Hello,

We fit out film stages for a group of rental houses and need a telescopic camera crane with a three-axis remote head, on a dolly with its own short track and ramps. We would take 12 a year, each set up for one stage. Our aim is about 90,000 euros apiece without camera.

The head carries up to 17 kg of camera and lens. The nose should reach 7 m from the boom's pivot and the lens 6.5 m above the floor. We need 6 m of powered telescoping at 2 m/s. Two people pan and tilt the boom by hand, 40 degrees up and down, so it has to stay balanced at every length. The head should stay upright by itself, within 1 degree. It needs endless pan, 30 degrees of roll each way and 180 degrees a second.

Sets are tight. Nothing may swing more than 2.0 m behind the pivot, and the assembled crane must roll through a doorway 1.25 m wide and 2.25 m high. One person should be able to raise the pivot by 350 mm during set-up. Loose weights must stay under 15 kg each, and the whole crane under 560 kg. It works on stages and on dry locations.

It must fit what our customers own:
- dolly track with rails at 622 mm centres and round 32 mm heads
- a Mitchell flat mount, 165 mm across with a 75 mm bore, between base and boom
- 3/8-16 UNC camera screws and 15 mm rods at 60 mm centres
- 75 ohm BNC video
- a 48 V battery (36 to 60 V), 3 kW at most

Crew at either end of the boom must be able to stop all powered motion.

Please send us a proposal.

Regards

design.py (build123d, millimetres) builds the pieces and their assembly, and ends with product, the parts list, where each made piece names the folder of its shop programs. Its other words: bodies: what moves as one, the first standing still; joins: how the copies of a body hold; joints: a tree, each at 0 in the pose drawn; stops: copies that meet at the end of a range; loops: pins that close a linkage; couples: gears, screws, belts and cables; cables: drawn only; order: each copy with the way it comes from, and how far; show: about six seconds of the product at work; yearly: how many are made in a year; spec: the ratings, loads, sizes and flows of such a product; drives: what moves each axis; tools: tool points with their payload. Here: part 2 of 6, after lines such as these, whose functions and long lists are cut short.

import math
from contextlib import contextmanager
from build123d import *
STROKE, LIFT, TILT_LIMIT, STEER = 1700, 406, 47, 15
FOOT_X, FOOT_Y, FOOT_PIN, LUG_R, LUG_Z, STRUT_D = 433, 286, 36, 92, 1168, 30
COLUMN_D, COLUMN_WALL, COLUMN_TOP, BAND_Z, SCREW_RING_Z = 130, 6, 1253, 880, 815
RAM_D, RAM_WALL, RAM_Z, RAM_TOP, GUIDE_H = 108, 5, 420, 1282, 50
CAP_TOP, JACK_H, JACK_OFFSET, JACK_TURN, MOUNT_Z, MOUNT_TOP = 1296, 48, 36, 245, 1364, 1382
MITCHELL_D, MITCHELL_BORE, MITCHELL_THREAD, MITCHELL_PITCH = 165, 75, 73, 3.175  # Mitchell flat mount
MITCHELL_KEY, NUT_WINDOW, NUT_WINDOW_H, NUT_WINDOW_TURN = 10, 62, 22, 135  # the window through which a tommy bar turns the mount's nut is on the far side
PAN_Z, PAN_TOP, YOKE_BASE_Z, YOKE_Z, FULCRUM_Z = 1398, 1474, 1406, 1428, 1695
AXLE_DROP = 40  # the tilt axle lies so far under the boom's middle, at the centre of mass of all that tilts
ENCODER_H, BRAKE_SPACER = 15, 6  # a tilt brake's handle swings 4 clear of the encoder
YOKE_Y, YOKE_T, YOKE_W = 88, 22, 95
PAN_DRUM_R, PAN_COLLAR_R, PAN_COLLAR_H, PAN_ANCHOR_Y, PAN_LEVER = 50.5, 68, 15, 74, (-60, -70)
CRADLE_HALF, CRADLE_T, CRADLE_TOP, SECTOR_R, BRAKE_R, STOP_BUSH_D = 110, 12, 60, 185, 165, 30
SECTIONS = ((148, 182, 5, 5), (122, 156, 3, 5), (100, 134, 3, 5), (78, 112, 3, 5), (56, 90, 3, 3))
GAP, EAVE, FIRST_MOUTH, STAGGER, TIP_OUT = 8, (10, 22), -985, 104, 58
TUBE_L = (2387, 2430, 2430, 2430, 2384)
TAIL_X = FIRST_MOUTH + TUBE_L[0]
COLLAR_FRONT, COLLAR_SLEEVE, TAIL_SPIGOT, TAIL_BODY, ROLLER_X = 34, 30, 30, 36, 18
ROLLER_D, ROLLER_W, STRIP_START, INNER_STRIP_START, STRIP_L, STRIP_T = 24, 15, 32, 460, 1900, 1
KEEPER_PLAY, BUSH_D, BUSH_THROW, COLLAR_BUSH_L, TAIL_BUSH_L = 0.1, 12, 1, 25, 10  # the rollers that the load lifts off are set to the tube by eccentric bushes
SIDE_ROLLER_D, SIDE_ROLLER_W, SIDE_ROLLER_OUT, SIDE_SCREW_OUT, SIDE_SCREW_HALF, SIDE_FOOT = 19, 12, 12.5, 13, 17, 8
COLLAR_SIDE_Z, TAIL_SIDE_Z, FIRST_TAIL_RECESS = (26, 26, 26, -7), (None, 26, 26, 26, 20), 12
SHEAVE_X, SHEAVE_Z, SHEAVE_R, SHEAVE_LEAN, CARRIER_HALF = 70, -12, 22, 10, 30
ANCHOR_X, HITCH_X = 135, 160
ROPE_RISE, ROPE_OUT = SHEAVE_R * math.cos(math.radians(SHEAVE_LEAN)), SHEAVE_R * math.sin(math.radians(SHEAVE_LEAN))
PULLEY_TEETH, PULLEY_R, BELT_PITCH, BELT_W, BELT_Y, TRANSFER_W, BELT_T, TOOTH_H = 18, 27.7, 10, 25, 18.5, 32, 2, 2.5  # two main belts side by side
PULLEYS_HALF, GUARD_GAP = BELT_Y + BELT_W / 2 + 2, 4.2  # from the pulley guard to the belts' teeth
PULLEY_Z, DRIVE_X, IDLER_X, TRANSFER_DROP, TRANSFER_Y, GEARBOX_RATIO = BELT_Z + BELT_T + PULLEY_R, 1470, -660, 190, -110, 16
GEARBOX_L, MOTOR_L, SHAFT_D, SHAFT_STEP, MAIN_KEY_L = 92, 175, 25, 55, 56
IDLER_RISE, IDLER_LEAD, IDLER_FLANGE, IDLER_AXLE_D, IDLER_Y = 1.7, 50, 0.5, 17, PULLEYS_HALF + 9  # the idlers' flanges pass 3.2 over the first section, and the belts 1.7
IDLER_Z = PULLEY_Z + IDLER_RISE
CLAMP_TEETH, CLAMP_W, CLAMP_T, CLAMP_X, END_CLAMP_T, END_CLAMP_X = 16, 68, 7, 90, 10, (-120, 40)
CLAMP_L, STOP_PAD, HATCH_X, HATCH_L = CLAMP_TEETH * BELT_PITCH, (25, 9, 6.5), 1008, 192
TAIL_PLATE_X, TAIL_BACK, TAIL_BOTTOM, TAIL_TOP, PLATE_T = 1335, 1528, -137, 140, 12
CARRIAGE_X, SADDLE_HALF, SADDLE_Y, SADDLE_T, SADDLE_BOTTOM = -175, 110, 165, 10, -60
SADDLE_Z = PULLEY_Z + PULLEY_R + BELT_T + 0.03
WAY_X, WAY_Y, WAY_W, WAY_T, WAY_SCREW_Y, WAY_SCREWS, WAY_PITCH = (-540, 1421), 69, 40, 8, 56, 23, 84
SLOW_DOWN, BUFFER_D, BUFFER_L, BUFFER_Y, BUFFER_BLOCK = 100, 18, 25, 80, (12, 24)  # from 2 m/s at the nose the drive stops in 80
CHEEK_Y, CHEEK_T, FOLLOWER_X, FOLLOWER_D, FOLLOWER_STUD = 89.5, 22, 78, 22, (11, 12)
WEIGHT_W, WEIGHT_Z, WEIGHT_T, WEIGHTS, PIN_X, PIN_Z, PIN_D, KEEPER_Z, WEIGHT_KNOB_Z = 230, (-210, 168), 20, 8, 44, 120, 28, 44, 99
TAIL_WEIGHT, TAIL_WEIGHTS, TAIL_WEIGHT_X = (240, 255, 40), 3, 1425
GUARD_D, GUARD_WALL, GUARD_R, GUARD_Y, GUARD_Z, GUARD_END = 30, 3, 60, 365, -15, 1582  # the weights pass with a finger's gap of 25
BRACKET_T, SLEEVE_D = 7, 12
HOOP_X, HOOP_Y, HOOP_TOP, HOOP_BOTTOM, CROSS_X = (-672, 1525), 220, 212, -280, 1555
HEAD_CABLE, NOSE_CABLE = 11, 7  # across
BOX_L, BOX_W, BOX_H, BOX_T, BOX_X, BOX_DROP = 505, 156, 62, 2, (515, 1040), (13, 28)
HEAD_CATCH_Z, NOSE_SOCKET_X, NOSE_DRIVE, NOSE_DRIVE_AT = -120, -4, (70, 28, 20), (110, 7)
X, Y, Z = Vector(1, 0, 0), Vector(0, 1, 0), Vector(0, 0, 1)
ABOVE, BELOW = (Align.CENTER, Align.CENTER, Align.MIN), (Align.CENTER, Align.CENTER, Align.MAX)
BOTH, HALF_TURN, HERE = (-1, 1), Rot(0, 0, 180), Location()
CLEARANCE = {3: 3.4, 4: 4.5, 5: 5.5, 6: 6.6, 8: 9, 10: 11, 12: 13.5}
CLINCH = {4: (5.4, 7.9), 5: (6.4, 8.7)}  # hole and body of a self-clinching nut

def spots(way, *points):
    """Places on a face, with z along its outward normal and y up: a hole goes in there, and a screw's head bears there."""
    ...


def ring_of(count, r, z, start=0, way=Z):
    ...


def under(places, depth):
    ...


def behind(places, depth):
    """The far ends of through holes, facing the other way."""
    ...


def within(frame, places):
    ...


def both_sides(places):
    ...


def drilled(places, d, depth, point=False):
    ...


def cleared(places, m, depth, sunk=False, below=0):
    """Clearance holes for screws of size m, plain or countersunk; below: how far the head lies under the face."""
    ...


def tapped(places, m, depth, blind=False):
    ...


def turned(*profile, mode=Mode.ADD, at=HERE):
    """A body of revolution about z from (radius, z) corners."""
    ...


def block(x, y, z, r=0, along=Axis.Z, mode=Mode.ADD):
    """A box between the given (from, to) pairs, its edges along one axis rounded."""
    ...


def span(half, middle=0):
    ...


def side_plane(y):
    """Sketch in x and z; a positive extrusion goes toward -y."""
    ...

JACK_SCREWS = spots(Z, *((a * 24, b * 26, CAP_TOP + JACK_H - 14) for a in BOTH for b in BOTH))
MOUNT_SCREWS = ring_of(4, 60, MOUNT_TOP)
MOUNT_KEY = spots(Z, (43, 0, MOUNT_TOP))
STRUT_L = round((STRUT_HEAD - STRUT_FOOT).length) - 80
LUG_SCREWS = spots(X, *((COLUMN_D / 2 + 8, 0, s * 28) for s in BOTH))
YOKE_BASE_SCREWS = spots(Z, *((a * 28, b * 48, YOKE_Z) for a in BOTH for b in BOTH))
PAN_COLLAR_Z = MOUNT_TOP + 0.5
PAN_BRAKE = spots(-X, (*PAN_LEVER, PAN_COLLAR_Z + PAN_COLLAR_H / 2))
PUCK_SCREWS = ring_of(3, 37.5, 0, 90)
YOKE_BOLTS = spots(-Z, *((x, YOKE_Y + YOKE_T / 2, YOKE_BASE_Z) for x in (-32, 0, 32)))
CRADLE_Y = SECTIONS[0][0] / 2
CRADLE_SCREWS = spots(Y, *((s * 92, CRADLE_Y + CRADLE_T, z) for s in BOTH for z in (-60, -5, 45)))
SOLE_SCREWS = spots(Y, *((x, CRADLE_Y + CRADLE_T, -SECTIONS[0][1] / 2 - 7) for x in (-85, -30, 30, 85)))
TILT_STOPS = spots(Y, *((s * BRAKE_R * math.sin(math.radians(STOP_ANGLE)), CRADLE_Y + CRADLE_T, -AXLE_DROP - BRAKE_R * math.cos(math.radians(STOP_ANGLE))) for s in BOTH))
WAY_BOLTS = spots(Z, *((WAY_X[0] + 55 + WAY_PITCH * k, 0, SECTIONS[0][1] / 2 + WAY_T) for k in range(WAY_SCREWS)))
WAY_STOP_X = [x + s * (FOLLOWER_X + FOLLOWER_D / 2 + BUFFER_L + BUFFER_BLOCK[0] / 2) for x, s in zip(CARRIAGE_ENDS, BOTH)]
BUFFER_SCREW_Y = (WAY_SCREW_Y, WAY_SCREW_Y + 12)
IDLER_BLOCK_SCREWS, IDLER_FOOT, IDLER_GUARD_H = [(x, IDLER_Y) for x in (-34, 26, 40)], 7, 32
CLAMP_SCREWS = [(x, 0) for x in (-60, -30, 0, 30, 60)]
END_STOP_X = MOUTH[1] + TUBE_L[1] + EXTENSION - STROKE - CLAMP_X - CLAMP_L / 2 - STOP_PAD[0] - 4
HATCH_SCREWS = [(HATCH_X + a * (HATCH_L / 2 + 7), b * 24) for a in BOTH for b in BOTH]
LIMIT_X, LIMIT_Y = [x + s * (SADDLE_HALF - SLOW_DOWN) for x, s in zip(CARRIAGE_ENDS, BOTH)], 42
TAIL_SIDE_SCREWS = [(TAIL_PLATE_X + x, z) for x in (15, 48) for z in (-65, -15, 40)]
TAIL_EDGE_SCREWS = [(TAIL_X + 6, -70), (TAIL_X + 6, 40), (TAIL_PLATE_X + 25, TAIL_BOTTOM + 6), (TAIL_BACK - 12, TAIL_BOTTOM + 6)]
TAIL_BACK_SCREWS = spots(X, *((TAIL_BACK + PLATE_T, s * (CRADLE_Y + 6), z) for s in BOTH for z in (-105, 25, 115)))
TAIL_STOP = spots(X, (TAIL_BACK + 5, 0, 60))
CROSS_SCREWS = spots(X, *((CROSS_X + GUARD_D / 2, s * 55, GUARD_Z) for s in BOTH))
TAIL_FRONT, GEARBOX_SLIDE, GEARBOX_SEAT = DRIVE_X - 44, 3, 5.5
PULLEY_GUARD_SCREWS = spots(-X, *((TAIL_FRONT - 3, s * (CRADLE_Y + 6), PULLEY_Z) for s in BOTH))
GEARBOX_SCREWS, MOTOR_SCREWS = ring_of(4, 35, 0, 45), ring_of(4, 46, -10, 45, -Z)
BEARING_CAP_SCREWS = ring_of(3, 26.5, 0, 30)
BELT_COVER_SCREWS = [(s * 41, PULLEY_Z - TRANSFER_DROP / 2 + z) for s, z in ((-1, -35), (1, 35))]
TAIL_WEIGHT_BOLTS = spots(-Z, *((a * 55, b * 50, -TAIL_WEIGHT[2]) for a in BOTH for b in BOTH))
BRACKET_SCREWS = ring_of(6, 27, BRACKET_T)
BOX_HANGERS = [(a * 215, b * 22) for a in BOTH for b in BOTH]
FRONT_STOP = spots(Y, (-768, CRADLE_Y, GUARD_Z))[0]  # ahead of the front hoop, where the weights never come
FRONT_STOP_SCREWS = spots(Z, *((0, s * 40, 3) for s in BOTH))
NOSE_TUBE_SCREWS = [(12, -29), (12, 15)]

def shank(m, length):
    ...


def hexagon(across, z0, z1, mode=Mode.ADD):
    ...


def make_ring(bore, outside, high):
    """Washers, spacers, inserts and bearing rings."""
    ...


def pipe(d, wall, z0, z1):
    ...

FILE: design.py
def make_ram_cap():
    """Welded to the ram all round, through the wall, and dressed flush: the 2,900 N m of the tilt brakes make 73 MPa there."""
    with BuildPart() as p:
        r = RAM_D / 2 - RAM_WALL - 0.1
        turned((28, RAM_TOP - 30), (r - 1, RAM_TOP - 30), (r, RAM_TOP - 29), (r, RAM_TOP), (75, RAM_TOP), (75, CAP_TOP), (15, CAP_TOP), (15, RAM_TOP - 6), (28, RAM_TOP - 6))
        tapped(within(Rot(0, 0, JACK_TURN + 90), under(JACK_SCREWS, JACK_H - 14)), 8, 18, blind=True)
        tapped(within(Rot(0, 0, JACK_TURN + 90), under(MOUNT_SCREWS, MOUNT_TOP - CAP_TOP)), 8, CAP_TOP - RAM_TOP)
    return p.part


JACK_WORM = spots(-Y, (-JACK_OFFSET, 0, CAP_TOP + 22))[0]


def make_jack_case():
    with BuildPart() as p:
        block((-50, 37), span(35), (CAP_TOP, CAP_TOP + JACK_H - 14), 6)
        turned((0, CAP_TOP), (25, CAP_TOP), (25, CAP_TOP + JACK_H), (0, CAP_TOP + JACK_H))
        turned((0, CAP_TOP), (13, CAP_TOP), (13, CAP_TOP + 2), (15.05, CAP_TOP + 2), (15.05, CAP_TOP + 12), (27.5, CAP_TOP + 12), (27.5, CAP_TOP + 32), (15.05, CAP_TOP + 32), (15.05, CAP_TOP + JACK_H), (0, CAP_TOP + JACK_H), mode=Mode.SUBTRACT)
        turned((0, -24), (6.05, -24), (6.05, -14.05), (9.5, -14.05), (9.5, 14.05), (6.05, 14.05), (6.05, 40), (0, 40), at=JACK_WORM, mode=Mode.SUBTRACT)
        cleared(JACK_SCREWS, 8, JACK_H)
    return p.part


def make_jack_wheel():
    with BuildPart() as p:
        turned((8, CAP_TOP + 2.05), (15, CAP_TOP + 2.05), (15, CAP_TOP + 12.05), (26.5, CAP_TOP + 12.05), (26.5, CAP_TOP + 31.95), (15, CAP_TOP + 31.95), (15, CAP_TOP + 38), (8, CAP_TOP + 38))
        block((6.5, 9), span(6), (CAP_TOP + 2.05, CAP_TOP + 38))
    return p.part


def make_jack_worm():
    with BuildPart() as p:
        turned((0, -23), (6, -23), (6, -14), (9, -14), (9, 14), (6, 14), (6, 56), (0, 56))
        hexagon(24, 56, 76)  # for a 24 mm ratchet
    return p.part


def make_head_sleeve():
    with BuildPart() as p:
        pipe(146, 6, CAP_TOP, MOUNT_Z)
        with BuildSketch(Plane(JACK_WORM).offset(30)):
            with Locations((0, -15)):
                SlotCenterToCenter(30, 30, rotation=90)
        extrude(amount=50, mode=Mode.SUBTRACT)
        with BuildSketch(Plane.XY.offset(MOUNT_Z)):
            Polygon((0, 0), *(Vector(100, 0).rotate(Axis.Z, NUT_WINDOW_TURN + s * NUT_WINDOW / 2) for s in BOTH), align=None)
        extrude(amount=-NUT_WINDOW_H, mode=Mode.SUBTRACT)
    return p.part


def make_mount_plate():
    with BuildPart() as p:
        r = MITCHELL_D / 2
        turned((MITCHELL_BORE / 2, MOUNT_Z), (73, MOUNT_Z), (r, MOUNT_Z + 7), (r, MOUNT_TOP), (MITCHELL_BORE / 2 + 0.6, MOUNT_TOP), (MITCHELL_BORE / 2, MOUNT_TOP - 0.6))
        cleared(MOUNT_SCREWS, 8, 20, sunk=True)
        block((20, MOUNT_KEY[0].position.X + 6), span(MITCHELL_KEY / 2 + 0.05), (MOUNT_TOP - 7, MOUNT_TOP), MITCHELL_KEY / 2, mode=Mode.SUBTRACT)
    return p.part


def make_castle_nut():
    with BuildPart() as p:
        turned((MITCHELL_THREAD / 2, MOUNT_Z - 14), (50, MOUNT_Z - 14), (50, MOUNT_Z), (MITCHELL_THREAD / 2, MOUNT_Z))
        drilled(ring_of(8, 50, MOUNT_Z - 7, way=X), 8.2, 8, point=True)
    return p.part


def make_strut_tube():
    with BuildPart() as p:
        pipe(STRUT_D, 1.5, *span(STRUT_L / 2))
    return p.part


def make_strut_end():
    with BuildPart() as p:
        turned((5, -14), (STRUT_D / 2 - 2.4, -14), (STRUT_D / 2 - 1.6, -13), (STRUT_D / 2 - 1.6, 0), (STRUT_D / 2, 0), (STRUT_D / 2, 4), (9, 11), (5, 11))
    return p.part


def make_rod_end():
    with BuildPart() as p:
        turned(*shank(10, 48), (5, -12), (0, -12))
        Cylinder(14, 10.5, rotation=(90, 0, 0))
        Cylinder(8, 14, rotation=(90, 0, 0))
        Cylinder(5.02, 14, rotation=(90, 0, 0), mode=Mode.SUBTRACT)
    return p.part


def clevis_pin(at):
    drilled(spots(-Y, (at[0], -18, at[1])), 10.1, 18)
    tapped(spots(Y, (at[0], 18, at[1])), 10, 18)


def make_strut_foot():
    with BuildPart() as p:
        with BuildSketch(side_plane(18)):
            Rectangle(34, FOOT_PIN, align=(Align.CENTER, Align.MIN))
            with Locations((0, FOOT_PIN)):
                Circle(17)
        extrude(amount=36)
        block(span(20), span(7.1), (19, 60), mode=Mode.SUBTRACT)
        clevis_pin((0, FOOT_PIN))
        tapped(spots(-Z, (0, 0, 0)), 10, 19)
    return p.part


def make_strut_lug():
    """About the column's axis."""
    with BuildPart() as p:
        with BuildSketch(side_plane(18)) as s:
            Polygon((55, -38), (76, -38), (LUG_R + 15, -12), (LUG_R + 15, 12), (76, 38), (55, 38), align=None)
            fillet(s.vertices().group_by(Axis.X)[-1], 15)
        extrude(amount=36)
        Cylinder(COLUMN_D / 2, 80, mode=Mode.SUBTRACT)
        block((COLUMN_D / 2 + 8, 120), span(7.1), span(40), mode=Mode.SUBTRACT)
        clevis_pin((LUG_R, 0))
        cleared(LUG_SCREWS, 6, 12)
    return p.part


# ---------------------------------------------------------------- fulcrum
def make_pan_post():
    """Its flange is the pan brake's drum."""
    r, thread = MITCHELL_BORE / 2 - 0.08, MITCHELL_THREAD / 2
    with BuildPart() as p:
        turned((0, MOUNT_Z - 15), (thread - 2, MOUNT_Z - 15), (thread, MOUNT_Z - 13), (thread, MOUNT_Z + 1), (thread - 2.5, MOUNT_Z + 1), (thread - 2.5, MOUNT_Z + 7), (r, MOUNT_Z + 7), (r, MOUNT_TOP), (PAN_DRUM_R, MOUNT_TOP), (PAN_DRUM_R, PAN_Z - 2),
               (PAN_DRUM_R - 0.5, PAN_Z - 1.5), (24, PAN_Z - 1.5), (24, PAN_Z), (20, PAN_Z), (20, PAN_TOP - 7.5), (19, PAN_TOP - 6.5), (0, PAN_TOP - 6.5))
        tapped(spots(Z, (0, 0, PAN_TOP - 6.5)), 8, 24, blind=True)
        drilled(spots(Z, (MOUNT_KEY[0].position.X, 0, PAN_Z - 1.5)), MITCHELL_KEY, PAN_Z - 1.5 - MOUNT_TOP)
    return p.part


def make_pan_housing():
    """Its two tapered bearings stand back to back on the shoulder between them."""
    with BuildPart() as p:
        turned((34.6, PAN_Z), (65, PAN_Z), (65, YOKE_BASE_Z), (42, YOKE_BASE_Z), (42, PAN_TOP), (34.5, PAN_TOP), (33.98, PAN_TOP - 0.5), (33.98, PAN_TOP - 25), (30, PAN_TOP - 25), (30, PAN_Z + 19), (33.98, PAN_Z + 19), (33.98, PAN_Z + 0.6))
        tapped(under(YOKE_BASE_SCREWS, YOKE_Z - YOKE_BASE_Z), 8, 8)
        tapped(within(Pos(0, 0, PAN_TOP), PUCK_SCREWS), 3, 7, blind=True)
    return p.part


def make_pan_collar():
    """The pan brake: a slit collar that the lever draws shut on the post's flange. It holds 220 N m, and a pin in the yoke's base takes the torque."""
    face, y = PAN_LEVER
    with BuildPart() as p:
        with BuildSketch(Plane.XY.offset(PAN_COLLAR_Z)) as s:
            Circle(PAN_COLLAR_R)
            with Locations((0, PAN_ANCHOR_Y - 10)):
                SlotCenterToCenter(20, 26, rotation=90)
            Polygon((face, y - 10), (22, y - 10), (22, -50), (face, -15), align=None)
            fillet([v for v in s.vertices() if v.Y < y or abs(math.hypot(v.X, v.Y) - PAN_COLLAR_R) < 0.01 and abs(v.Y) > 1], 4.2)
            Circle(PAN_DRUM_R + 0.025, mode=Mode.SUBTRACT)
            Rectangle(5, 2 * PAN_COLLAR_R, align=(Align.CENTER, Align.MAX), mode=Mode.SUBTRACT)
        extrude(amount=PAN_COLLAR_H)
        drilled(spots(Z, (0, PAN_ANCHOR_Y, PAN_COLLAR_Z + PAN_COLLAR_H)), 12.1, PAN_COLLAR_H)
        cleared(PAN_BRAKE, 8, -face)
        tapped(under(PAN_BRAKE, -face), 8, 22)
    return p.part


def make_pan_spacer():
    """Between the cones of the two tapered bearings: it is faced at assembly to set their preload."""
    return make_ring(40.1, 48, PAN_TOP - 25 - PAN_Z - 19)


def make_end_cap(d, high):
    """Clamps a bearing's inner ring on its shaft, and carries the encoder's magnet ring on its step."""
    with BuildPart() as p:
        turned((0, 0), (d / 2, 0), (d / 2, high - 3), (13.98, high - 3), (13.98, high - 0.4), (13.6, high), (0, high))
        cleared(spots(Z, (0, 0, high)), 8, high, sunk=True)
    return p.part


def make_encoder_magnet():
    with BuildPart() as p:
        turned((14, 4), (20, 4), (20, 8), (14, 8))
    return p.part


def make_encoder_case():
    with BuildPart() as p:
        turned((24.5, 0), (42, 0), (42, 5), (31, 5), (31, ENCODER_H - 2), (29, ENCODER_H), (0, ENCODER_H), (0, 9), (24.5, 9))
        cleared(under(PUCK_SCREWS, -5), 3, 5)
    return p.part


def make_yoke_base():
    with BuildPart() as p:
        block(span(55), span(YOKE_Y + YOKE_T), (YOKE_BASE_Z, YOKE_Z), 6)
        drilled(spots(Z, (0, 0, YOKE_Z)), 84.1, YOKE_Z - YOKE_BASE_Z)
        cleared(YOKE_BASE_SCREWS, 8, YOKE_Z - YOKE_BASE_Z, sunk=True)
        cleared(both_sides(YOKE_BOLTS), 8, YOKE_Z - YOKE_BASE_Z)
        drilled(spots(Z, (0, PAN_ANCHOR_Y, YOKE_Z)), 12, YOKE_Z - YOKE_BASE_Z)
    return p.part


AXLE_FACE = Location(Plane(origin=(0, YOKE_Y + YOKE_T, 0), x_dir=-X, z_dir=Y))


def make_yoke_plate():
    """The far one, about the tilt axle."""
    with BuildPart() as p:
        with BuildSketch(side_plane(YOKE_Y + YOKE_T)):
            Circle(YOKE_W / 2)
            Rectangle(YOKE_W, FULCRUM_Z - YOKE_Z, align=(Align.CENTER, Align.MAX))
        extrude(amount=YOKE_T)
        block(span(32), (YOKE_Y, YOKE_Y + 10), (-232, -190), 10, Axis.Y, Mode.SUBTRACT)
        turned((0, 0), (26.6, 0), (26, -0.6), (26, -15), (23, -15), (23, -YOKE_T), (0, -YOKE_T), at=AXLE_FACE, mode=Mode.SUBTRACT)
        tapped(within(AXLE_FACE, PUCK_SCREWS), 3, 7, blind=True)
        drilled(spots(Y, (0, YOKE_Y + YOKE_T, -BRAKE_R)), 12.2, YOKE_T)
        tapped(within(Pos(0, 0, -FULCRUM_Z), under(YOKE_BOLTS, YOKE_Z - YOKE_BASE_Z)), 8, 22, blind=True)
    return p.part


def make_axle_cover():
    with BuildPart() as p:
        turned((23.5, 0), (42, 0), (42, 5), (31, 5), (29, 12), (0, 12), (0, 9), (23.5, 9))
        cleared(under(PUCK_SCREWS, -5), 3, 5)
    return p.part


def make_cradle_plate():
    """The far one. Its sector is the tilt brake's disc, and carries the two stops."""
    reach, shoulder = math.sqrt(SECTOR_R ** 2 - 35 ** 2), -AXLE_DROP - 35
    with BuildPart() as p:
        with BuildSketch(side_plane(CRADLE_Y + CRADLE_T)) as s:
            with BuildLine():
                Polyline((-reach, shoulder), (-CRADLE_HALF, CRADLE_TOP), (CRADLE_HALF, CRADLE_TOP), (reach, shoulder))
                ThreePointArc((reach, shoulder), (0, -AXLE_DROP - SECTOR_R), (-reach, shoulder))
            make_face()
            fillet(s.vertices(), 10)
            SlotArc(Edge.make_circle(BRAKE_R, Plane(origin=(0, -AXLE_DROP, 0)), 268 - TILT_LIMIT, 272 + TILT_LIMIT), 12.6, mode=Mode.SUBTRACT)
        extrude(amount=CRADLE_T)
        turned((0, 0), (26.2, 0), (26.2, -4), (16.5, -4), (16, -4.5), (16, -CRADLE_T), (0, -CRADLE_T), at=spots(-Y, (0, CRADLE_Y, -AXLE_DROP))[0], mode=Mode.SUBTRACT)
        cleared(CRADLE_SCREWS, 5, CRADLE_T, sunk=True, below=1)
        cleared(SOLE_SCREWS, 6, CRADLE_T, sunk=True)
        tapped(TILT_STOPS, 12, CRADLE_T)
    return p.part


def make_stop_bush():
    with BuildPart() as p:
        turned((9, 1), (STOP_BUSH_D / 2, 1), (STOP_BUSH_D / 2, 17), (9, 17))
    return p.part


def make_cradle_sole():
    with BuildPart() as p:
        z = -SECTIONS[0][1] / 2
        block(span(CRADLE_HALF - 10), span(CRADLE_Y), (z - 15, z))
        block(span(60), span(38), (z - 15, z), 15, mode=Mode.SUBTRACT)
        tapped(both_sides(under(SOLE_SCREWS, CRADLE_T)), 6, 15, blind=True)
    return p.part


def make_tilt_axle():
    end = YOKE_Y + YOKE_T - CRADLE_Y - 0.4
    with BuildPart() as p:
        turned((0, 0.1), (26, 0.1), (26, 4), (16.02, 4), (16.02, CRADLE_T), (15.5, CRADLE_T + 1), (15.5, end - 14.6), (12.5, end - 14.6), (12.5, end - 0.8), (11.8, end), (0, end))
        tapped(spots(Z, (0, 0, end)), 8, 16, blind=True)
    return p.part


# ---------------------------------------------------------------- boom
def half(n):
    return SECTIONS[n][0] / 2, SECTIONS[n][1] / 2


def boom_outline(n, grown=0.0, r=0, lower=0):
    """Section n across the arm, grown by so much all round; lower: top and bottom come in by so much more."""
    b, h, (c, eave) = half(n)[0], half(n)[1] - lower, EAVE
    side = [(b - c, -h), (b, c - h), (b, h - eave), (b - c, h)]
    with BuildSketch(mode=Mode.PRIVATE) as s:
        Polygon(*side, *((-y, z) for y, z in side[::-1]), align=None)
        if grown:
            offset(amount=grown, kind=Kind.INTERSECTION, mode=Mode.REPLACE)
        if r:
            fillet(s.vertices(), r)
    return s.sketch


def bore_outline(n, clear=0.0):
    _, _, wall, cap = SECTIONS[n]
    return boom_outline(n, -wall - clear, lower=cap - wall)


def bore_top(n):
    return half(n)[1] - SECTIONS[n][3]


def prism(outline, x0, x1, mode=Mode.ADD):
    extrude(Plane.YZ.offset(x0) * outline, amount=x1 - x0, dir=X, mode=mode)


def sides(n, points, out=0.0):
    """Places on both side walls of section n, from (x, z)."""
    return [place for s in BOTH for place in spots(Y * s, *((x, s * (half(n)[0] + out), z) for x, z in points))]


def track_y(n):
    return half(n)[0] - EAVE[0] - ROLLER_W / 2 - 0.5


def collar_screws(n):
    """Their nuts lie clear of the paths of the next section's side rollers and rope hitches."""
    return [(COLLAR_SLEEVE / 2, z) for z in ((-12, 8) if n == 3 else (22 - half(n)[1], half(n)[1] - 29))]


def tail_screws(n):
    return [(TUBE_L[n] - TAIL_SPIGOT / 2, z) for z in (20 - half(n)[1], half(n)[1] - 32)]


def sheave_places(n):
    """On the middle of the wall, with z outward and y up."""
    return [Location(Plane(origin=(x, s * (half(n)[0] - 1.5), SHEAVE_Z), x_dir=X * -s, z_dir=Y * s)) for x in (SHEAVE_X, TUBE_L[n] - SHEAVE_X) for s in BOTH]


def anchor_screws(n):
    around = [(a * 11, b * 8) for a in BOTH for b in BOTH] if n else [tuple(q.position)[:2] for q in ring_of(6, 19, 0, 30)]
    return [(ANCHOR_X + x, SHEAVE_Z + ROPE_RISE + z) for x, z in around]


def hitch_screws(n):
    return [(TUBE_L[n] - HITCH_X + a * 12, SHEAVE_Z - ROPE_RISE + 7.5) for a in BOTH]


NOSE_DRIVE_SEAT = sides(4, [NOSE_DRIVE_AT], -SECTIONS[4][2])[1]


def make_section(n):
    """From its mouth toward the tail."""
    (b, h), wall = half(n), SECTIONS[n][2]
    with BuildPart() as p:
        prism(boom_outline(n, r=4), 0, TUBE_L[n])
        prism(bore_outline(n), 0, TUBE_L[n], Mode.SUBTRACT)
        if 0 < n < 4:
            drilled(sides(n, collar_screws(n)), CLINCH[5][0], wall)
        if n < 3:
            cleared(sides(n, anchor_screws(n)), 4, wall, sunk=True)
            drilled(sides(n, [(ANCHOR_X, SHEAVE_Z + ROPE_RISE)]), 14, wall)  # a pin swings through 64 degrees in it, and turns the rope's turnbuckle
        if n > 0:
            cleared(sides(n, tail_screws(n)), 4, wall, sunk=True)
        if n > 1:
            drilled(sides(n, hitch_screws(n)), CLINCH[4][0], wall)
        if 0 < n < 4:
            drilled(under(sheave_places(n), -1.5), 2 * SHEAVE_R + 6, wall)
            cleared(within(sheave_places(n), spots(Z, *((s * CARRIER_HALF, 0, 1.5) for s in BOTH))), 4, wall, sunk=True)
        if n == 0:
            fixed_section_holes()
        if n == 1:
            tapped(spots(Z, *((TUBE_L[n] - CLAMP_X + x, y, h) for x, y in CLAMP_SCREWS)), 5, SECTIONS[n][3])
        if n == 4:
            cleared(sides(n, NOSE_TUBE_SCREWS), 5, wall)
            cleared(within(NOSE_DRIVE_SEAT, unit_screws(NOSE_DRIVE[0], z=wall)), 4, wall, sunk=True)
    return p.part


def fixed_section_holes():
    (b, h), wall, arm = half(0), SECTIONS[0][2], Pos(-FIRST_MOUTH, 0, 0)
    block(span(34, IDLER_X - FIRST_MOUTH), span(PULLEYS_HALF + 2), (h - wall, h), 6, mode=Mode.SUBTRACT)
    block(span(HATCH_L / 2, HATCH_X - FIRST_MOUTH), span(CLAMP_W / 2 + 1), (h - wall, h), 4.2, mode=Mode.SUBTRACT)
    tapped(within(arm, spots(Z, *((x, y, h) for x, y in HATCH_SCREWS))), 4, wall)
    tapped(within(arm, both_sides(under(CRADLE_SCREWS, CRADLE_T)) + sides(0, TAIL_SIDE_SCREWS)) + sides(0, collar_screws(0)), 5, wall)
    tapped(within(arm, spots(Z, *((IDLER_X + x, s * y, h) for x, y in IDLER_BLOCK_SCREWS for s in BOTH))), 5, wall)
    tapped(within([arm * Pos(0, s * WAY_SCREW_Y, 0) for s in BOTH], under(WAY_BOLTS, WAY_T)), 5, wall)
    tapped(within(arm, spots(Z, (END_STOP_X, 0, h))), 8, wall)
    tapped(within(arm, spots(Z, *((x + d, LIMIT_Y, h) for x in LIMIT_X for d in (-12, 12)))), 3, wall)
    tapped(within(within(arm, sides(0, [(HOOP_X[0], GUARD_Z)])), under(BRACKET_SCREWS, BRACKET_T)), 5, wall)
    tapped(within(arm * FRONT_STOP, under(FRONT_STOP_SCREWS, 3)), 4, wall)
    tapped(within(arm, spots(-Z, *((at + x, y, -h) for at in BOX_X for x, y in BOX_HANGERS))), 5, wall)


def make_hatch():
    """Covers the opening through which the first section's belt clamp is screwed down."""
    z = half(0)[1]
    with BuildPart() as p:
        block(span(HATCH_L / 2 + 14, HATCH_X), span(CLAMP_W / 2 + 5), (z, z + 2), 6)
        cleared(spots(Z, *((x, y, z + 2) for x, y in HATCH_SCREWS)), 4, 2)
    return p.part


def make_running_strip():
    with BuildPart() as p:
        block((0, STRIP_L), span(ROLLER_W / 2), span(STRIP_T / 2))
    return p.part


def collar_size(n):
    return half(n)[0] + 8, half(n + 1)[1] + 30


def collar_axle_z(n):
    """The lower rollers carry the next section; the upper ones only keep it."""
    z = half(n + 1)[1] + STRIP_T + ROLLER_D / 2
    return -z - 0.03, z + KEEPER_PLAY


def clip_place(n):
    return sides(n, [(-ROLLER_X, -20)], 8)[0]


def side_roller_places(n, x, way, wall, z):
    """On an end face of a collar or tail block: z out of the face, y along the roller's axis, x toward the wall that it runs on."""
    toward = math.copysign(1, wall - half(n)[0])
    return [Location(Plane(origin=(x, s * (wall - toward * (SIDE_ROLLER_D / 2 + 0.05)), z), x_dir=Y * s * toward, z_dir=way)) for s in BOTH]


def collar_sides(n):
    return side_roller_places(n, -COLLAR_FRONT, -X, half(n + 1)[0], COLLAR_SIDE_Z[n])


def tail_sides(n):
    return side_roller_places(n, TAIL_BODY - FIRST_TAIL_RECESS * (n == 1), X, half(n)[0] + GAP, TAIL_SIDE_Z[n])


SIDE_BLOCK_SCREWS = spots(Z, *((SIDE_ROLLER_D / 2 + 0.05 - SIDE_SCREW_OUT, s * SIDE_SCREW_HALF, 0) for s in BOTH))


def keeper_seats(x, z, b, long):
    """For the eccentric bushes of a keeper axle, which lies at x and z: their bores, and the set screws that lock them from the end face."""
    way = X * math.copysign(1, x)
    centre = x - way.X * BUSH_THROW
    return [Location(Plane(origin=(centre, s * b, z), x_dir=way, z_dir=Y * s)) for s in BOTH], spots(way, *((centre + way.X * (BUSH_D / 2 + 10), s * (b - long / 2), z) for s in BOTH))


def collar_keeper(n):
    return keeper_seats(-ROLLER_X, collar_axle_z(n)[1], collar_size(n)[0], COLLAR_BUSH_L)


def tail_keeper(n):
    return keeper_seats(ROLLER_X, tail_axle_z(n)[0], half(n)[0], TAIL_BUSH_L)


def tail_axle_z(n):
    """The upper rollers bear on the strips inside the section before; the lower ones carry only the closed boom's own weight."""
    z = bore_top(n - 1) - ROLLER_D / 2
    return KEEPER_PLAY - z, z - STRIP_T - 0.03


def make_collar(n):
    """On the mouth of section n; its rollers carry the next one. Its pocket is finished to the measured tube, as is the spigot of a tail block."""
    (b, h), axles, (bores, locks) = collar_size(n), collar_axle_z(n), collar_keeper(n)
    with BuildPart() as p:
        block((-COLLAR_FRONT, COLLAR_SLEEVE), span(b), span(h), 11, Axis.X)
        prism(boom_outline(n, 0.15, 4.15), 0, COLLAR_SLEEVE, Mode.SUBTRACT)
        prism(boom_outline(n, -SECTIONS[n][2] - 0.5, 6, 3), -COLLAR_FRONT, 0, Mode.SUBTRACT)
        for s in BOTH:
            for t, z in zip(BOTH, axles):
                block((-COLLAR_FRONT, -4), span(ROLLER_W / 2 + 0.2, s * track_y(n + 1)), (0, z + t * 13.5), 4.2, Axis.X, Mode.SUBTRACT)
        drilled(spots(Y, (-ROLLER_X, b, axles[0])), 8, 2 * b)
        drilled(bores[:1], BUSH_D, 2 * b)
        tapped(under(locks, -3), 4, 18)
        cleared(sides(n, collar_screws(n), 8), 5, 9)
        tapped(within(collar_sides(n), SIDE_BLOCK_SCREWS), 5, 9.5, blind=True)
        tapped(spots(-Z, *((x, 0, -h) for x in (6, 22))), 4, 8, blind=True)
        tapped([clip_place(n)], 5, 16)
    return p.part


def make_tail_block(n):
    """In the tail of section n; its rollers run inside the section before."""
    (b, h), wall = half(n), SECTIONS[n][2]
    axles, (bores, locks) = tail_axle_z(n), tail_keeper(n)
    with BuildPart() as p:
        block((0, TAIL_BODY), span(b), span(bore_top(n - 1) - 2), 7, Axis.X)
        prism(bore_outline(n, 0.15), -TAIL_SPIGOT, 0)
        block((-TAIL_SPIGOT, 0), span(b - 15), span(h - 24), 11, Axis.X, Mode.SUBTRACT)
        block((0, TAIL_BODY), span(b - 17), span(h - 26), 10.5, Axis.X, Mode.SUBTRACT)
        for s in BOTH:
            for t, z in zip(BOTH, axles):
                block((4, TAIL_BODY), span(ROLLER_W / 2 + 0.2, s * track_y(n)), (z - t * 14, t * (h + 20)), 4.2, Axis.X, Mode.SUBTRACT)
        if n == 1:
            block((0, TAIL_BODY), span(track_y(n)), (h - 0.1, h + 20), 6.5, Axis.X, Mode.SUBTRACT)
            block((-TAIL_SPIGOT, 0), span(32), (bore_top(n) - 1.5, h + 20), 6.5, Axis.X, Mode.SUBTRACT)  # clears the tips of the belt clamp's screws
            block((TAIL_BODY - FIRST_TAIL_RECESS, TAIL_BODY), span(b + 1), span(SIDE_SCREW_HALF + 7, TAIL_SIDE_Z[n]), mode=Mode.SUBTRACT)  # the side rollers stay clear of the tail's wall
        drilled(spots(Y, (ROLLER_X, b, axles[1])), 8, 2 * b)
        drilled(bores[:1], BUSH_D, 2 * b)
        tapped(under(locks, -3), 4, 18)
        tapped(sides(n, [(x - TUBE_L[n], z) for x, z in tail_screws(n)], -wall - 0.15), 4, 8.5, blind=True)
        tapped(within(tail_sides(n), SIDE_BLOCK_SCREWS), 5, 9.5, blind=True)
    return p.part


def make_roller(bore, d, wide):
    with BuildPart() as p:
        r, w = d / 2, wide / 2
        turned((bore / 2, -w), (bore, -w), (bore, 0.5 - w), (r - 0.5, 0.5 - w), (r, 1 - w), (r, w - 1), (r - 0.5, w - 0.5), (bore, w - 0.5), (bore, w), (bore / 2, w))
    return p.part


def make_eccentric_bush(long):
    with BuildPart() as p:
        turned((0, -long), (BUSH_D / 2 - 0.4, -long), (BUSH_D / 2 - 0.02, 0.4 - long), (BUSH_D / 2 - 0.02, 0), (0, 0))
        hexagon(14, 0, 3)
        drilled(spots(Z, (BUSH_THROW, 0, 3)), 8, long + 3)
    return p.part

def make_side_block():
    """Forks a side roller; its slots set the roller to the tube."""
    r, ear, foot = SIDE_ROLLER_D / 2, SIDE_ROLLER_W / 2 + 6, SIDE_SCREW_HALF + 6
    with BuildPart() as p:
        with BuildSketch() as s:
            outline = [(-r, foot), (2, foot), (2, ear), (7, ear)]
            Polygon(*((x, -y) for x, y in outline), *outline[::-1], align=None)
            fillet(s.vertices(), 2.1)
        extrude(amount=SIDE_ROLLER_OUT + 6.5)
        block(span(20), span(SIDE_ROLLER_W / 2 + 0.2), (SIDE_ROLLER_OUT - r - 0.5, 30), mode=Mode.SUBTRACT)
        for s in BOTH:
            block(span(20), (s * ear, s * 30), (SIDE_FOOT, 30), mode=Mode.SUBTRACT)
        with BuildSketch():
            with Locations(*SIDE_BLOCK_SCREWS):
                SlotCenterToCenter(1.5, CLEARANCE[5])
        extrude(amount=SIDE_FOOT, mode=Mode.SUBTRACT)
        drilled(spots(Y, (0, ear, SIDE_ROLLER_OUT)), 6, 2 * ear)
    return p.part


def make_skid_plate():
    with BuildPart() as p:
        block((-37, 44), span(26), (-4, 0), 6)
        cleared(spots(-Z, *((x, 0, -4) for x in (6, 22))), 4, 4)
    return p.part


def make_cable_clip():
    with BuildPart() as p:
        block(span(13), (-9, 30), (0, 3), 4)
        block(span(13), (9, 30), (0, HEAD_CABLE + NOSE_CABLE + 7.5), 4, Axis.X)
        block(span(13), (12, 27), (3, HEAD_CABLE + NOSE_CABLE + 4.5), 3.5, Axis.X, Mode.SUBTRACT)
        block(span(13), span(HEAD_CABLE / 2 - 0.5, 19.5), (17, 30), mode=Mode.SUBTRACT)  # the cables snap in through it
        cleared(spots(Z, (0, 0, 3)), 5, 3)
    return p.part


LEAN = Rot(SHEAVE_LEAN, 0, 0)


def make_sheave():
    with BuildPart() as p:
        r = SHEAVE_R + 1.5
        turned((0, -3.4), (7, -3.4), (7, -2.5), (17, -2.5), (17, -3), (r, -3), (r, 3), (17, 3), (17, 2.5), (7, 2.5), (7, 3.4), (0, 3.4))
        Torus(SHEAVE_R, 1.65, mode=Mode.SUBTRACT)
        turned((SHEAVE_R, -1.65), (r, -1.9), (r, 1.9), (SHEAVE_R, 1.65), mode=Mode.SUBTRACT)
        cleared(spots(Z, (0, 0, 3.4)), 5, 7, sunk=True)
    return p.part


def make_sheave_carrier():
    """Inside the wall. Its leaning seat puts the rope's upper run outside the tube and the lower run inside."""
    with BuildPart() as p:
        block(span(CARRIER_HALF + 6), span(7), (-8.7, -1.5), 2)
        add(LEAN * Solid.make_box(2 * SHEAVE_R + 5, 40, 10, Plane(origin=(-SHEAVE_R - 2.5, -20, -3.4))), mode=Mode.SUBTRACT)
        tapped(within(LEAN, spots(Z, (0, 0, -3.4))), 5, 8)
        tapped(spots(Z, *((s * CARRIER_HALF, 0, -1.5) for s in BOTH)), 4, 8)
    return p.part


def make_rope_anchor(n):
    """Traps the turnbuckle that joins and tensions the two ropes of a loop; z = 0 lies on the wall."""
    with BuildPart() as p:
        block(span(20 if n else 22), span(12.5 if n else 24), (0, 7.2), 2 if n else 12)
        block(span(15.2), span(4), (0, 6.4), 1.6, mode=Mode.SUBTRACT)
        block(span(30), span(2.2), (0, 5.3), mode=Mode.SUBTRACT)
        tapped(spots(Z, *((x - ANCHOR_X, z - SHEAVE_Z - ROPE_RISE, 7.2) for x, z in anchor_screws(n))), 4, 7.2)
    return p.part


def make_turnbuckle():
    with BuildPart() as p:
        turned((0, -24), (2, -24), (2, -15), (3.1, -15), (3.1, 15), (2, 15), (2, 24), (0, 24))
        for k in (-1, 0, 1):  # a hole comes round every 60 degrees
            drilled(ring_of(1, 3.1, 3 * k, 60 * k, X), 2, 6.2)
    return p.part


def make_rope_hitch():
    """Takes the swaged ferrules of both ropes of a loop."""
    with BuildPart() as p:
        block(span(20), (-5.5, 14), (0, 7.2), 2)
        block(span(30), span(1.7), (3.8, 8), mode=Mode.SUBTRACT)
        block(span(7), span(3.2), (2.2, 8), 2.1, mode=Mode.SUBTRACT)
        cleared(spots(Z, *((a * 12, 7.5, 7.2) for a in BOTH)), 4, 7.2, sunk=True)
    return p.part


# ---------------------------------------------------------------- telescope drive
def make_belt(length, wide):
    """Between pulleys on the x axis. Its teeth, which face inward, are left off"""
    with BuildPart() as p:
        with BuildSketch(side_plane(0)):
            SlotCenterToCenter(length, 2 * (PULLEY_R + BELT_T))
            SlotCenterToCenter(length, 2 * PULLEY_R, mode=Mode.SUBTRACT)
        extrude(amount=wide / 2, both=True)
    return p.part


def make_main_belt():
    """Both runs rise to the idler, ahead of the clamps' travel. Its teeth, which face inward, are left off"""
    with BuildPart() as p:
        with BuildSketch(side_plane(0)):
            for r, mode in ((PULLEY_R + BELT_T, Mode.ADD), (PULLEY_R, Mode.SUBTRACT)):
                with BuildLine():
                    for s in BOTH:
                        Polyline((IDLER_X, IDLER_RISE + s * r), (IDLER_X + IDLER_LEAD, s * r), (DRIVE_X, s * r))
                    CenterArc((IDLER_X, IDLER_RISE), r, 90, 180)
                    CenterArc((DRIVE_X, 0), r, -90, 180)
                make_face(mode=mode)
        extrude(amount=BELT_W / 2, both=True)
    return p.part


def toothed_rim(bore, wide, flange=BELT_T):
    w = wide / 2 + 1
    turned((bore / 2, -w), (PULLEY_R, -w), (PULLEY_R, w), (bore / 2, w))
    with BuildSketch(mode=Mode.PRIVATE) as gaps:
        with PolarLocations(PULLEY_R, PULLEY_TEETH, start_angle=10):
            Polygon((-2.3, -2.4), (1, -3.9), (1, 3.9), (-2.3, 2.4), align=None)
    extrude(gaps.sketch, amount=w, both=True, mode=Mode.SUBTRACT)
    for s in BOTH:
        turned((bore / 2, s * w), (PULLEY_R + flange, s * w), (PULLEY_R + flange, s * (w + 1)), (bore / 2, s * (w + 1)))


def make_pulley(bore, key, wide, hub=0):
    """hub: how far it reaches from the middle; the two main pulleys stand hub to hub."""
    with BuildPart() as p:
        toothed_rim(bore, wide)
        if hub:
            pipe(40, 20 - bore / 2, -hub, 0)
        block((0, bore / 2 + 0.25 * key + 1.3), span(key / 2), span(20), mode=Mode.SUBTRACT)
    return p.part


def make_idler():
    with BuildPart() as p:
        toothed_rim(35, BELT_W, IDLER_FLANGE)
    return p.part


def make_idler_race():
    bore, w, inner, outer = IDLER_AXLE_D / 2, BELT_W / 2 + 2.05, 0.05 - BELT_Y, IDLER_Y - BELT_Y - 7.1
    with BuildPart() as p:
        turned((bore, inner), (18.5, inner), (18.5, -w), (17.45, -w), (17.45, w), (18.5, w), (18.5, outer), (bore, outer))
    return p.part


def make_idler_axle():
    r, end = IDLER_AXLE_D / 2 - 0.02, IDLER_Y + 8
    with BuildPart() as p:
        turned((0, -end), (r - 0.7, -end), (r, 1 - end), (r, end - 1), (r - 0.7, end), (0, end))
        tapped(spots(-X, *((-IDLER_AXLE_D / 2, 0, s * IDLER_Y) for s in BOTH)), 6, IDLER_AXLE_D)
    return p.part


def make_idler_block():
    """About the idler's axis; the tension screw draws the axle forward in the slot."""
    foot = half(0)[1] - IDLER_Z
    top = foot + IDLER_FOOT
    with BuildPart() as p:
        with BuildSketch(side_plane(7)) as s:
            Polygon((-42, foot), (47, foot), (47, top), (18, top), (18, 16), (-26, 16), (-26, top), (-42, top), align=None)
            fillet([v for v in s.vertices() if v.Y == 16], 5)
            fillet([v for v in s.vertices() if abs(v.Y - top) < 0.01 and -30 < v.X < 20], 2.6)
            with Locations((-3, 0)):
                SlotCenterToCenter(14, IDLER_AXLE_D + 0.1, mode=Mode.SUBTRACT)
        extrude(amount=14)
        cleared(spots(Z, *((x, 0, top) for x, _ in IDLER_BLOCK_SCREWS)), 5, IDLER_FOOT)
        cleared(spots(-X, (-26, 0, 0)), 6, 16)
    return p.part


def make_idler_guard():
    """Stands between the belt's runs and keeps fingers out of the idler's nip."""
    with BuildPart() as p:
        block(span(6), span(IDLER_Y + 7), (0, IDLER_GUARD_H), 2, Axis.X)
        cleared(spots(Z, *((0, s * IDLER_BLOCK_SCREWS[2][1], IDLER_GUARD_H) for s in BOTH)), 5, IDLER_GUARD_H)
    return p.part


def make_pulley_guard():
    """Closes the tail housing between the belt's runs."""
    with BuildPart() as p:
        block((TAIL_FRONT - 3, TAIL_FRONT), span(TAIL_FACE), span(PULLEY_R - TOOTH_H - GUARD_GAP, PULLEY_Z), 4, Axis.X)
        cleared(PULLEY_GUARD_SCREWS, 4, 3, sunk=True)
    return p.part


def belt_comb(thick):
    """A plate that presses the backs of both belts against what it is screwed to, with a gap for each tooth."""
    block(span(CLAMP_L / 2), span(CLAMP_W / 2), (0, thick), 2)
    for s in BOTH:
        block(span(CLAMP_L), span(BELT_W / 2 + 0.2, s * BELT_Y), (0, BELT_T), mode=Mode.SUBTRACT)
        for k in range(CLAMP_TEETH):
            block(span(3.7, (k + 0.5) * BELT_PITCH - CLAMP_L / 2), span(BELT_W / 2 + 1.6, s * BELT_Y), (0, BELT_T + TOOTH_H + 0.1), 1.6, mode=Mode.SUBTRACT)


def make_belt_clamp():
    with BuildPart() as p:
        belt_comb(CLAMP_T)
        cleared(spots(Z, *((x, y, CLAMP_T) for x, y in CLAMP_SCREWS)), 5, CLAMP_T, sunk=True)
    return p.part


def make_belt_end_clamp():
    with BuildPart() as p:
        belt_comb(END_CLAMP_T)
        tapped(spots(Z, *((x, y, END_CLAMP_T) for x, y in CLAMP_SCREWS)), 5, END_CLAMP_T)
    return p.part


def make_stop_pad():
    with BuildPart() as p:
        Box(*STOP_PAD, align=ABOVE)
    return p.part


DRIVE_AXIS, MOTOR_AXIS = (Location(Plane(origin=(DRIVE_X, 0, z), x_dir=X, z_dir=-Y)) for z in (PULLEY_Z, PULLEY_Z - TRANSFER_DROP))
TAIL_FACE = CRADLE_Y + PLATE_T


def make_drive_shaft():
    """Along z toward the near side."""
    end, r = 18 - TRANSFER_Y, SHAFT_D / 2
    with BuildPart() as p:
        turned((0, -TAIL_FACE), (9.3, -TAIL_FACE), (10.005, 1 - TAIL_FACE), (10.005, -CRADLE_Y), (r, -CRADLE_Y), (r, 3 - CRADLE_Y), (15, 5.5 - CRADLE_Y), (15, -PULLEYS_HALF), (r, -PULLEYS_HALF), (r, SHAFT_STEP - 5), (10, SHAFT_STEP), (10, end - 1.3), (9.3, end - 0.3), (0, end - 0.3))
        block((r - 4, 15), span(4), span(MAIN_KEY_L / 2), 3.99, Axis.X, Mode.SUBTRACT)
        block((6.5, 12), span(3), span(14, -TRANSFER_Y), 2.99, Axis.X, Mode.SUBTRACT)
        tapped(spots(Z, (0, 0, end - 0.3)), 6, 14, blind=True)
    return p.part


def make_long_spacer():
    with BuildPart() as p:
        r = SHAFT_D / 2
        turned((r + 0.05, PULLEYS_HALF), (15, PULLEYS_HALF), (15, CRADLE_Y - 5.5), (r, CRADLE_Y - 3), (r, CRADLE_Y), (10.05, CRADLE_Y), (10.05, SHAFT_STEP + 1), (r + 0.05, SHAFT_STEP + 1))
    return p.part


def make_key(floor, wide, high, long):
    with BuildPart() as p:
        block((floor, floor + high), span(wide / 2), span(long / 2), wide / 2 - 0.01, Axis.X)
    return p.part


def make_tail_plate(s):
    """s = -1: the near one, which carries the gearbox in slots that tension the transfer belt."""
    outer = s * TAIL_FACE
    face = lambda points: spots(Y * s, *((x, outer, z) for x, z in points))
    with BuildPart() as p:
        with BuildSketch(side_plane(max(outer, s * CRADLE_Y))) as k:
            Polygon((TAIL_PLATE_X, TAIL_BOTTOM - 3), (TAIL_BACK, TAIL_BOTTOM - 3), (TAIL_BACK, TAIL_TOP + 4), (TAIL_FRONT, TAIL_TOP + 4), (TAIL_FRONT, CRADLE_TOP), (TAIL_PLATE_X, CRADLE_TOP), align=None)
            fillet([v for v in k.vertices() if v.Y >= CRADLE_TOP and v.X < TAIL_BACK], 10)
            with Locations((DRIVE_X, PULLEY_Z)):
                Circle(21, mode=Mode.SUBTRACT)
            with Locations((DRIVE_X, PULLEY_Z - TRANSFER_DROP)):
                SlotCenterToCenter(GEARBOX_SLIDE, 50.2, rotation=90, mode=Mode.SUBTRACT) if s < 0 else RectangleRounded(83, 83 + GEARBOX_SLIDE, 9, mode=Mode.SUBTRACT)
        extrude(amount=PLATE_T)
        cleared(face(TAIL_SIDE_SCREWS), 5, PLATE_T, sunk=True, below=1)
        cleared(face(TAIL_EDGE_SCREWS), 6, PLATE_T, sunk=True)
        tapped([g for g in under(PULLEY_GUARD_SCREWS, 3) if g.position.Y * s > 0], 4, 9, blind=True)
        tapped(within(bearing_cap_place(s), BEARING_CAP_SCREWS), 4, PLATE_T)
        tapped([b for b in under(TAIL_BACK_SCREWS, PLATE_T) if b.position.Y * s > 0], 6, 11, blind=True)
        if s < 0:
            for wide, deep in ((CLEARANCE[6], PLATE_T), (10.6, PLATE_T - GEARBOX_SEAT)):
                with BuildSketch(side_plane(outer)):
                    with Locations(*((DRIVE_X + g.position.X, PULLEY_Z - TRANSFER_DROP + g.position.Y) for g in GEARBOX_SCREWS)):
                        SlotCenterToCenter(GEARBOX_SLIDE, wide, rotation=90)
                extrude(amount=-deep, mode=Mode.SUBTRACT)
            tapped(face([(DRIVE_X + x, z) for x, z in BELT_COVER_SCREWS]), 4, PLATE_T)
    return p.part


def bearing_cap_place(s):
    return DRIVE_AXIS * Rot(0, 90 + 90 * s, 0) * Pos(0, 0, TAIL_FACE)


def make_bearing_cap():
    with BuildPart() as p:
        turned((18.5, 0), (32.5, 0), (32.5, 4), (18.5, 4))
        cleared(under(BEARING_CAP_SCREWS, -4), 4, 4, sunk=True)
    return p.part


def make_tail_wall():
    with BuildPart() as p:
        block((TAIL_X, TAIL_X + PLATE_T), span(CRADLE_Y), (-half(0)[1], 72))
        block((TAIL_X, TAIL_X + PLATE_T), span(40), span(35, -10), 12, Axis.X, Mode.SUBTRACT)
        tapped(sides(0, TAIL_EDGE_SCREWS[:2]), 6, 15, blind=True)
        tapped(spots(-X, *((TAIL_X, s * 52, -40) for s in BOTH)), 6, PLATE_T)
    return p.part


def make_tail_floor():
    with BuildPart() as p:
        block((TAIL_PLATE_X, TAIL_BACK), span(CRADLE_Y), (TAIL_BOTTOM - 3, TAIL_BOTTOM + PLATE_T))
        tapped(sides(0, TAIL_EDGE_SCREWS[2:]), 6, 15, blind=True)
        tapped(within(Pos(TAIL_WEIGHT_X, 0, TAIL_BOTTOM - 3), under(TAIL_WEIGHT_BOLTS, TAIL_WEIGHT[2])), 10, PLATE_T + 3)
    return p.part


def make_tail_back():
    with BuildPart() as p:
        block((TAIL_BACK, TAIL_BACK + PLATE_T), span(TAIL_FACE + 4), (TAIL_BOTTOM, TAIL_TOP + 4), 6, Axis.X)
        cleared(TAIL_BACK_SCREWS, 6, PLATE_T)
        tapped(under(CROSS_SCREWS, GUARD_D), 8, PLATE_T)
        drilled(TAIL_STOP, 22.3, 5)
        drilled(behind(TAIL_STOP, 0), 31, PLATE_T)
        tapped(spots(Z, *((TAIL_BACK + 6, s * 45, TAIL_TOP + 4) for s in BOTH)), 4, 10, blind=True)
    return p.part


def make_tail_lid():
    with BuildPart() as p:
        block((TAIL_FRONT, TAIL_BACK + PLATE_T), span(TAIL_FACE), (TAIL_TOP + 4, TAIL_TOP + 6), 5)
        cleared(spots(Z, *((TAIL_BACK + 6, s * 45, TAIL_TOP + 6) for s in BOTH)), 4, 2)
    return p.part


def make_belt_cover():
    """On the near tail plate, midway between the pulleys."""
    middle = PULLEY_Z - TRANSFER_DROP / 2
    with BuildPart() as p:
        with BuildSketch():
            SlotCenterToCenter(TRANSFER_DROP, 73, rotation=90)
        extrude(amount=55)
        fillet(p.edges().group_by(Axis.Z)[-1], 12)
        with Locations(*((x, z - middle) for x, z in BELT_COVER_SCREWS)):
            Box(14, 18, 4, align=ABOVE)
        with BuildSketch():
            SlotCenterToCenter(TRANSFER_DROP, 67, rotation=90)
        room = extrude(amount=52, mode=Mode.PRIVATE)
        add(room.fillet(9, room.edges().group_by(Axis.Z)[-1]), mode=Mode.SUBTRACT)
        cleared(spots(Z, *((x, z - middle, 4) for x, z in BELT_COVER_SCREWS)), 4, 4)
    return p.part


def make_gearbox_case():
    """z = 0 on its flange, the output toward +z."""
    with BuildPart() as p:
        turned((10.05, 4), (25, 4), (25, 0), (40, 0), (40, 14 - GEARBOX_L), (0, 14 - GEARBOX_L), (0, -60), (30, -60), (30, -20), (10.05, -20))
        block(span(40), span(40), (-GEARBOX_L, 14 - GEARBOX_L), 8)
        turned((0, -60), (15.05, -60), (15.05, -65.95), (20.1, -65.95), (20.1, -74.05), (15.05, -74.05), (15.05, -GEARBOX_L), (0, -GEARBOX_L), mode=Mode.SUBTRACT)
        tapped(GEARBOX_SCREWS, 6, 12)
        tapped(within(Pos(0, 0, 10 - GEARBOX_L), MOTOR_SCREWS), 5, 14)
    return p.part


def make_gearbox_output():
    end = 18 - TRANSFER_Y - CRADLE_Y
    with BuildPart() as p:
        turned((0, -59.9), (29.9, -59.9), (29.9, -20.05), (10, -20.05), (10, 4.05), (12.5, 4.05), (12.5, end - 36), (10, end - 36), (10, end - 0.3), (0, end - 0.3))
        block((6.5, 12.5), span(3), span(14, end - 18), 2.99, Axis.X)
        tapped(spots(Z, (0, 0, end - 0.3)), 6, 14)
    return p.part


def make_gearbox_input():
    with BuildPart() as p:
        turned((0, -60.5), (15, -60.5), (15, -66), (20, -66), (20, -74), (15, -74), (15, 2 - GEARBOX_L), (9.5, 2 - GEARBOX_L), (9.5, -63), (0, -63))
        block((0, 12.3), span(3), (-GEARBOX_L, -63), mode=Mode.SUBTRACT)
    return p.part


def make_motor_stator():
    """With brake and encoder under its back cover; z = 0 on its flange."""
    with BuildPart() as p:
        block(span(40), span(40), (-10, 0), 8)
        with BuildSketch(Plane.XY.offset(-10)) as s:
            Rectangle(80, 80)
            chamfer(s.vertices(), 22)
        extrude(amount=-135)
        turned((0, -145), (36, -145), (36, 3 - MOTOR_L), (33, -MOTOR_L), (0, -MOTOR_L))
        turned((0, 0), (9.55, 0), (9.55, -19.95), (22.6, -19.95), (22.6, -100.05), (9.55, -100.05), (9.55, -150), (0, -150), mode=Mode.SUBTRACT)
        for z in (-120, -155):
            turned((0, 30), (9, 30), (9, 54), (0, 54), at=Pos(0, 0, z) * Rot(90, 0, 0))
        cleared(MOTOR_SCREWS, 5, 10)
    return p.part


def make_motor_rotor():
    with BuildPart() as p:
        turned((0, 28), (9.5, 28), (9.5, -20), (22, -20), (22, -100), (9.5, -100), (9.5, -148), (0, -148))
        block((6, 12), span(3), (4, 26), 2.99, Axis.X)
    return p.part


def make_limit_switch():
    """Its face looks up; the steel saddle passes 3 over it, and covers it to the end of the travel."""
    with BuildPart() as p:
        block(span(17), span(6), (0, 5), 2)
        block(span(8), span(6), (5, 43.5))
        cleared(spots(Z, *((s * 12, 0, 5) for s in BOTH)), 3, 5)
    return p.part


# ---------------------------------------------------------------- carriage and weights
WAY_TOP = half(0)[1] + WAY_T
WEIGHT_PINS = spots(Y, *((s * PIN_X, SADDLE_Y, PIN_Z - 4) for s in BOTH))
END_CLAMP_SCREWS = spots(Z, *((at + x, y, SADDLE_Z + SADDLE_T) for at in END_CLAMP_X for x, y in CLAMP_SCREWS))
FOLLOWERS = spots(-Y, *((s * FOLLOWER_X, CHEEK_Y, z) for s in BOTH for z in (WAY_TOP + FOLLOWER_D / 2 + 0.02, half(0)[1] - FOLLOWER_D / 2 - 0.08)))
FOLLOWERS += spots(-Z, *((s * 38, WAY_Y + WAY_W / 2 + FOLLOWER_D / 2 + 0.08, WAY_TOP + 3) for s in BOTH))


def make_carriage_rail():
    """The far one; turned over it is the near one."""
    with BuildPart() as p:
        block(WAY_X, span(WAY_W / 2), span(WAY_T / 2))
        cleared(within(Pos(0, WAY_SCREW_Y - WAY_Y, WAY_T / 2 - WAY_TOP), WAY_BOLTS), 5, WAY_T)
        tapped(spots(Z, *((x, y - WAY_Y, WAY_T / 2) for x in WAY_STOP_X for y in BUFFER_SCREW_Y)), 6, WAY_T)
    return p.part


def make_buffer_block():
    """Stands on a rail's end, and holds a buffer in the way of the upper cam follower; about the rail's middle."""
    thick, high = BUFFER_BLOCK
    with BuildPart() as p:
        Box(thick, WAY_W, high, align=ABOVE)
        cleared(spots(Z, *((0, y - WAY_Y, high) for y in BUFFER_SCREW_Y)), 6, high)
        tapped(spots(X, (thick / 2, BUFFER_Y - WAY_Y, FOLLOWER_D / 2)), 6, thick)
    return p.part
